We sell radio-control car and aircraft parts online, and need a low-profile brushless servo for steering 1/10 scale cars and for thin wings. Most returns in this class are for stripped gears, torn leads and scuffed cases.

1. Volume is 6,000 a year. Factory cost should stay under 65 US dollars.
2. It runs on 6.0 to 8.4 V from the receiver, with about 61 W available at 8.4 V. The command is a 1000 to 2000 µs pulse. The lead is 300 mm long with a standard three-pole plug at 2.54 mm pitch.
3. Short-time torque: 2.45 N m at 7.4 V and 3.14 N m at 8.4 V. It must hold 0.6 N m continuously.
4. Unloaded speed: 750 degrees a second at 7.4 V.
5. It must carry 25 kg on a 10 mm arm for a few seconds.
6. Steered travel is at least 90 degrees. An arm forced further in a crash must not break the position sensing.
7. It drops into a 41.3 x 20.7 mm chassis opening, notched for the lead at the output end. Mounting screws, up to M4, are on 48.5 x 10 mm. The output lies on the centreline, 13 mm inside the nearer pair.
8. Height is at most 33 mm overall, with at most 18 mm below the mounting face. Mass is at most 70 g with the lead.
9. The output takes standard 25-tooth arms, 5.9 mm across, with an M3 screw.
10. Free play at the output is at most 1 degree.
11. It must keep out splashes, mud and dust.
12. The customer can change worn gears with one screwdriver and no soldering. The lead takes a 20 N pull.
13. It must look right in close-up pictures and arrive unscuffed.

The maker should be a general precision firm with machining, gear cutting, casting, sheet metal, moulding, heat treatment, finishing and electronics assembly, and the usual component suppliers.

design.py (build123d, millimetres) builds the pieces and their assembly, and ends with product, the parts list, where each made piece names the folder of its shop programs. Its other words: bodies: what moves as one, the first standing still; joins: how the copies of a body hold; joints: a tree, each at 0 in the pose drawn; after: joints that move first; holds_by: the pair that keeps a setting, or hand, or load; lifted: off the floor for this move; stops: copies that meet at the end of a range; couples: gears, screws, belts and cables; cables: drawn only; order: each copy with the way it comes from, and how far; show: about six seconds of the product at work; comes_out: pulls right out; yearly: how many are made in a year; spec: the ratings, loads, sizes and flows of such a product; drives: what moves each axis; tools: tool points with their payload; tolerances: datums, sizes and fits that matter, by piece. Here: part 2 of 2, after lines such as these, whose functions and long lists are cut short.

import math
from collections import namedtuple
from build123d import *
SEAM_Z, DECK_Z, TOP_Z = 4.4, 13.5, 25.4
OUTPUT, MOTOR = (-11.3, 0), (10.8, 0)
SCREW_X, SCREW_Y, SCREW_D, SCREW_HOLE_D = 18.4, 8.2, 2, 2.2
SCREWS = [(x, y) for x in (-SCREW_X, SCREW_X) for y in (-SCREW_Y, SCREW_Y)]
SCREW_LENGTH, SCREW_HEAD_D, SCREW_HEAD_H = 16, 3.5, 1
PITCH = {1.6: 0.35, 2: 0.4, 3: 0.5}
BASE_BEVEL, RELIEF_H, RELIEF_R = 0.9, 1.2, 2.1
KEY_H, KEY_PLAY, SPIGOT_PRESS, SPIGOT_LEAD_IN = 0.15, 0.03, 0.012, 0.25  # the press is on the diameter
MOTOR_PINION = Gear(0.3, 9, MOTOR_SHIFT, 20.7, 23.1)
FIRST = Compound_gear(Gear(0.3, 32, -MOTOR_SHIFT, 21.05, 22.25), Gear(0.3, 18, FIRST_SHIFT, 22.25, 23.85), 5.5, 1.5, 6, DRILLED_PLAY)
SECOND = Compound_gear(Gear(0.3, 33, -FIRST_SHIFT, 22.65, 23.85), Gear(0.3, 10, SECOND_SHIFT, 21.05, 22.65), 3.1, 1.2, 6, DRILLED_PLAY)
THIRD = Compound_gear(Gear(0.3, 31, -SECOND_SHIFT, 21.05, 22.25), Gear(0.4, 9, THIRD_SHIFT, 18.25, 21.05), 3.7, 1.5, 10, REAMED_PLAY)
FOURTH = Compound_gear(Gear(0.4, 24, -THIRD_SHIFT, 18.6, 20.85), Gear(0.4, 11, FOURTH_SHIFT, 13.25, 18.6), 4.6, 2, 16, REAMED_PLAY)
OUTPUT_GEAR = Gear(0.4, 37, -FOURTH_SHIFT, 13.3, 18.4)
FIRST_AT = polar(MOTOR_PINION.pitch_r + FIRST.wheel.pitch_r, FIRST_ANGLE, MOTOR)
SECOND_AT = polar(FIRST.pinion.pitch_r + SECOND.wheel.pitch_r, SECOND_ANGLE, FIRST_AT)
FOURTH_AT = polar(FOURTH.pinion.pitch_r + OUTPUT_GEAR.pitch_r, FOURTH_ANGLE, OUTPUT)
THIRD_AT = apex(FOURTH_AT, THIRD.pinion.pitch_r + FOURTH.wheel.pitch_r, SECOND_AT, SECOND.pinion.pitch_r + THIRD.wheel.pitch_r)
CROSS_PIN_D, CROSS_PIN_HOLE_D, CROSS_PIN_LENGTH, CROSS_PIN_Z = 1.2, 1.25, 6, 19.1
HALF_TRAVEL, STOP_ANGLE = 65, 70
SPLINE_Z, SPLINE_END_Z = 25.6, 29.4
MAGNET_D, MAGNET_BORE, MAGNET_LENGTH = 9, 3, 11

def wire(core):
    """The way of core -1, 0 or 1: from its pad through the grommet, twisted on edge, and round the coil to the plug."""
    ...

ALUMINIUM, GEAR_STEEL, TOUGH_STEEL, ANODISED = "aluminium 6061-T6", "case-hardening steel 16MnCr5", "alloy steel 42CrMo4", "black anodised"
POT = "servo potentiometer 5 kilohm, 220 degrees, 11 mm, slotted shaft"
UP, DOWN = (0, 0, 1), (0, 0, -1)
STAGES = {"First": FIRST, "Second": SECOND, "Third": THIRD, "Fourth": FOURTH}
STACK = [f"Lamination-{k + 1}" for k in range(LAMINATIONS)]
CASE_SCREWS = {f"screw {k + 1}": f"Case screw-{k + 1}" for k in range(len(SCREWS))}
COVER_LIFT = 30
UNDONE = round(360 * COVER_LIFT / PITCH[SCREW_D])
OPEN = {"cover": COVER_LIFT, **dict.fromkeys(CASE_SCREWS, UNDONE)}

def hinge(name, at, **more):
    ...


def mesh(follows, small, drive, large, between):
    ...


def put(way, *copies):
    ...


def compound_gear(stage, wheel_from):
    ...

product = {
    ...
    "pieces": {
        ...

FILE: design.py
        **{f"{stage} {kind}": {"folder": f"{stage.lower()}_{kind}", "material": GEAR_STEEL, "finish": "steel"} for stage in STAGES for kind in ("wheel", "pinion")},
        "Motor pinion": {"folder": "motor_pinion", "material": TOUGH_STEEL, "finish": "steel"},
        "Rotor shaft": {"folder": "rotor_shaft", "material": "stainless steel 420", "finish": "stainless steel"},
        "Lamination": {"folder": "lamination", "material": "electrical steel M270-35A", "finish": "steel"},
        "End plate": {"folder": "end_plate", "material": "PBT-GF30", "finish": "black plastic"},
        "Board": {"folder": "board", "material": "FR4", "finish": "green plastic"},
        "Insulator": {"folder": "insulator", "material": "PET", "finish": "white plastic"},
        "Grommet": {"folder": "grommet", "material": "rubber NBR", "finish": "black rubber"},
        **{f"{name} pin": {"bought": f"dowel pin {stage.pin_d} x {stage.pin_length}, hardened to 60 HRC and ground", "material": "bearing steel 100Cr6", "finish": "steel"}
           for name, stage in STAGES.items()},
        "Cross pin": {"bought": f"ISO2338 {CROSS_PIN_D}x{CROSS_PIN_LENGTH}", "finish": "blackened steel"},
        "Cover bush": {"bought": "tin bronze bush CuSn8 6 x 10 x 2.5, turned to order", "material": "tin bronze CuSn8", "finish": "bronze", "grams": 1.1},
        "Gear bush": {"bought": "tin bronze bush CuSn8 6 x 11 x 3, turned to order", "material": "tin bronze CuSn8", "finish": "bronze", "grams": 1.75},
        "Boss sleeve": {"bought": "steel sleeve 5 x 6 x 3, hardened to 60 HRC and ground", "material": "bearing steel 100Cr6", "finish": "steel", "grams": 0.2},
        "Bush": {"bought": "sintered bronze flanged bush 1.5 x 4 x 2.1, oiled", "material": "sintered bronze", "finish": "copper", "grams": 0.2},
        "Winding": {"bought": "self-bonded three-phase stator winding of a slotless brushless motor, 8.4 V 7.3 A at the supply, 0.81 ohm, 2.9 mN m/A", "material": "copper", "finish": "copper", "grams": 3.4},
        "Magnet": {"bought": f"rotor magnet ring NdFeB N45SH {MAGNET_D} x {MAGNET_BORE} x {MAGNET_LENGTH}, two poles", "material": "steel", "finish": "nickel", "grams": 4.7},
        "Potentiometer body": {"bought": POT, "material": "PBT-GF30", "finish": "black plastic", "grams": 1},
        "Potentiometer shaft": {"bought": POT, "material": "brass C360", "finish": "brass", "grams": 0.5},
        "Shaft seal": {"bought": "ORING 6x1"},
        "Case seal": {"bought": "O-ring 31 x 0.6 NBR", "material": "rubber NBR", "finish": "black rubber", "grams": 0.04},
        # All screws are set with threadlocker; the case screws take 0.1 N m.
        "Case screw": {"bought": "low pan head precision screw M2 x 16, cross recess", "material": "steel", "finish": "blackened steel", "grams": 0.45,
                       "threads": [{"male": True, "d": SCREW_D, "pitch": PITCH[SCREW_D], "from": (0, 0, 0), "to": (0, 0, -SCREW_LENGTH)}]},
        "Board screw": {"bought": "ISO7045 M1.6x5"},
        "Potentiometer screw": {"bought": "ISO7045 M1.6x4"},
        "Plug": {"bought": "three-pole receiver plug 2.54 on a 22 AWG lead of 300, 8.4 V 7.3 A peak", "material": "PA6", "finish": "black plastic", "grams": 0.6},
    },
    "bodies": {
        "case": ["Middle case-1"],
        "output": ["Output gear-1", "Gear bush-1", "Cross pin-1", "Potentiometer shaft-1"],
        **{f"{stage.lower()} gear": [f"{stage} pinion-1", f"{stage} wheel-1"] for stage in STAGES},
        "rotor": ["Rotor shaft-1", "Magnet-1", "Motor pinion-1"],
        "cover": ["Top cover-1"],
        **{name: [copy] for name, copy in CASE_SCREWS.items()},
    },
    # The bottom seam takes a film of soft sealant, and the lead is bonded into its grommet; neither film is drawn
    # The laminations are glued by their own varnish, the pins by retaining compound.
    "joins": [
        *([lower, upper, "glue"] for lower, upper in zip(STACK, STACK[1:])),
        [STACK[0], "Middle case-1", "glue"],
        ["Winding-1", STACK[0], "glue"],
        ["Winding-1", "End plate-1", "glue"],
        ["End plate-1", "Middle case-1", "press"],
        ["Winding-1", "Board-1", "solder"],
        ["Potentiometer body-1", "Board-1", "solder"],
        ["Magnet-1", "Rotor shaft-1", "glue"],
        ["Bush-1", "Middle case-1", "press"],
        ["Bush-2", "End plate-1", "press"],
        *([f"{stage} wheel-1", f"{stage} pinion-1", "press"] for stage in STAGES),
        *([f"{stage} pin-1", "Middle case-1", "glue"] for stage in STAGES),
        ["Gear bush-1", "Output gear-1", "press"],
        ["Boss sleeve-1", "Middle case-1", "glue"],
        ["Cross pin-1", "Output gear-1", "glue"],
        ["Insulator-1", "Bottom cover-1", "glue"],
    ],
    # The broaches allow for the quench. Each lot of wheels is gauged once it is hard, and its spigots are ground to suit.
    "tolerances": {
        **{f"{name} wheel": {"features": [{"at": (0, 0, stage.wheel.face / 2), "d": stage.spigot_d - SPIGOT_PRESS, "size": "JS7"}]} for name, stage in STAGES.items()},
        **{f"{name} pinion": {"features": [{"at": (0, 0, stage.wheel.face / 2), "d": stage.spigot_d, "size": "js5"}]} for name, stage in STAGES.items()},
    },
    "joints": [
        hinge("output", OUTPUT, range=[-STOP_ANGLE, STOP_ANGLE]),
        hinge("fourth gear", FOURTH_AT),
        hinge("third gear", THIRD_AT),
        hinge("second gear", SECOND_AT),
        hinge("first gear", FIRST_AT),
        hinge("rotor", MOTOR),
        *({"name": name, "type": "screw", "on": "cover", "moves": name, "at": (*at, RELIEF_H), "axis": DOWN, "pitch": PITCH[SCREW_D], "range": [0, UNDONE],
           "comes_out": True, "lifted": True} for name, at in zip(CASE_SCREWS, SCREWS)),
        {"name": "cover", "type": "slide", "on": "case", "moves": "cover", "at": (0, 0, DECK_Z), "axis": UP, "range": [0, COVER_LIFT],
         "comes_out": True, "holds_by": "hand", "after": dict.fromkeys(CASE_SCREWS, UNDONE)},
    ],
    "stops": [{"joint": "output", "at": side * STOP_ANGLE, "between": ["Output gear-1", "Middle case-1"]} for side in (-1, 1)],
    "couples": [
        mesh("fourth gear", FOURTH.pinion, "output", OUTPUT_GEAR, ["Fourth pinion-1", "Output gear-1"]),
        mesh("third gear", THIRD.pinion, "fourth gear", FOURTH.wheel, ["Third pinion-1", "Fourth wheel-1"]),
        mesh("second gear", SECOND.pinion, "third gear", THIRD.wheel, ["Second pinion-1", "Third wheel-1"]),
        mesh("first gear", FIRST.pinion, "second gear", SECOND.wheel, ["First pinion-1", "Second wheel-1"]),
        mesh("rotor", MOTOR_PINION, "first gear", FIRST.wheel, ["Motor pinion-1", "First wheel-1"]),
    ],
    # Through 181 : 1 the motor's 24 mN m give 3.5 N m at 80%, of which the output's bushes take 0.2; it runs 880 degrees a second at 8.4 V and 770 at 7.4 V.
    "drives": [{"joint": "output", "by": ["Winding-1", "Magnet-1"], "rated": 2.45, "peak": 3.14, "speed": 750, "brake": False}],
    # On this shortest horn the cover's bush takes up to 505 N and the gear's 527 N, which is 34 and 29 MPa.
    # The load hangs on a horn of 10, which the user fits and which is not drawn
    "tools": [{"on": "Output gear-1", "at": (OUTPUT[0], -10, SPLINE_END_Z), "payload_kg": 25}],
    # Electrics
    # - Battery rail: 6.0 to 8.4 V from the receiver, 7.3 A at stall, by the plug and two 22 AWG cores to the board's pads, and through a 3 milliohm shunt to its planes.
    # - 3.3 V rail: up to 30 mA from a 150 mA regulator on the board, for controller, current amplifier, thermistor, potentiometer and Hall latches.
    # - Command: pulses of 1000 to 2000 microseconds on the third core, through 1 kilohm to a timer input.
    # - Motor: three half bridges of 12 A transistors, each with a gate driver; the winding's three terminals are soldered into the board.
    # - Rotor angle: three Hall latches on the board, under the magnet, to three inputs.
    # - Output angle: the potentiometer's three legs are soldered into the board; its wiper goes to the 12-bit converter.
    # - Overload: the shunt's amplifier and a thermistor at a terminal of the winding go to two more inputs of the converter. From them the controller
    #   reckons the winding's heat, moving or holding, and at 120 C folds the current back to what keeps it there; it goes on holding with that.
    #   It also caps the supply current at 7.3 A, since a stall would otherwise draw 9.2 A at 8.4 V.
    # - No brake, fan or stop button: the servo stops when the supply is taken away.
    "cables": [wire(core) for core in (-1, 0, 1)],
    "order": [
        {"put": ["Middle case-1"]},
        # Both bushes are pressed in on a mandrel that sizes their bores.
        put(DOWN, "Bush-1"),
        put(UP, *(f"{stage} pin-1" for stage in STAGES)),
        put(UP, "Boss sleeve-1"),
        # The rings drop from the die onto a mandrel, and are gauged, clamped and baked into one stack, which is handled as one part.
        {"group": "stack", "steps": [{"put": [STACK[0]]}, *(put(UP, ring) for ring in STACK[1:])]},
        put(DOWN, "@stack"),
        # The end plate holds the winding by its terminals, and so clocks it in the plain stack.
        {"group": "motor", "steps": [
            {"put": ["End plate-1"]},
            put(UP, "Bush-2"),
            put(UP, "Winding-1"),
            {"group": "rotor", "steps": [{"put": ["Rotor shaft-1"]}, put(UP, "Magnet-1")]},
            put(UP, "@rotor"),
        ]},
        put(DOWN, "@motor"),
        put(DOWN, "Potentiometer body-1", "Potentiometer shaft-1"),
        put(DOWN, "Potentiometer screw-1"),
        # The lead is first threaded through the grommet and soldered to the board, and goes in with them
        put(DOWN, "Grommet-1"),
        put(DOWN, "Board-1"),
        put(UP, "Plug-1"),
        put(DOWN, "Board screw-1", "Board screw-2"),
        # The potentiometer is first turned to its electrical middle, and the output goes on at 0, its lug in the middle of the track.
        {"group": "output", "steps": [{"put": ["Output gear-1"]}, put((0, -1, 0), "Cross pin-1"), put(DOWN, "Gear bush-1")]},
        put(UP, "@output"),
        # As the gears go on, pins, bores, thrust collars, teeth, the output's bushes and shaft seal take 0.1 g of lithium EP grease (NLGI 1), which is not drawn
        *compound_gear("Fourth", UP),
        put(UP, "Cover bush-1"),
        put(UP, "Shaft seal-1"),
        *compound_gear("Third", UP),
        # The motor pinion is loose until the top cover is on, so it waits until all work from below is done.
        put(UP, "Motor pinion-1"),
        *compound_gear("First", DOWN),
        *compound_gear("Second", UP),
        put(UP, "Case seal-1"),
        put(UP, "Top cover-1"),
        {"group": "base", "steps": [{"put": ["Bottom cover-1"]}, put(UP, "Insulator-1")]},
        put(DOWN, "@base"),
        put(DOWN, *CASE_SCREWS.values()),
    ],
    "show": [
        {"move": {"output": HALF_TRAVEL}, "seconds": 0.8},
        {"move": OPEN, "seconds": 0.7},
        {"move": {"output": -HALF_TRAVEL}, "seconds": 2.5},
        {"move": {"output": 0}, "seconds": 1.5},
        {"move": dict.fromkeys(OPEN, 0), "seconds": 0.7},
    ],
    "spec": {"grams": 68, "size": [None, None, SPLINE_END_Z], "volts": 8.4, "watts": 61, "mates": [["Output gear-1", "M3"]],
             "loads": [{"joint": "output", "newton_metres": 3.14}]},
}
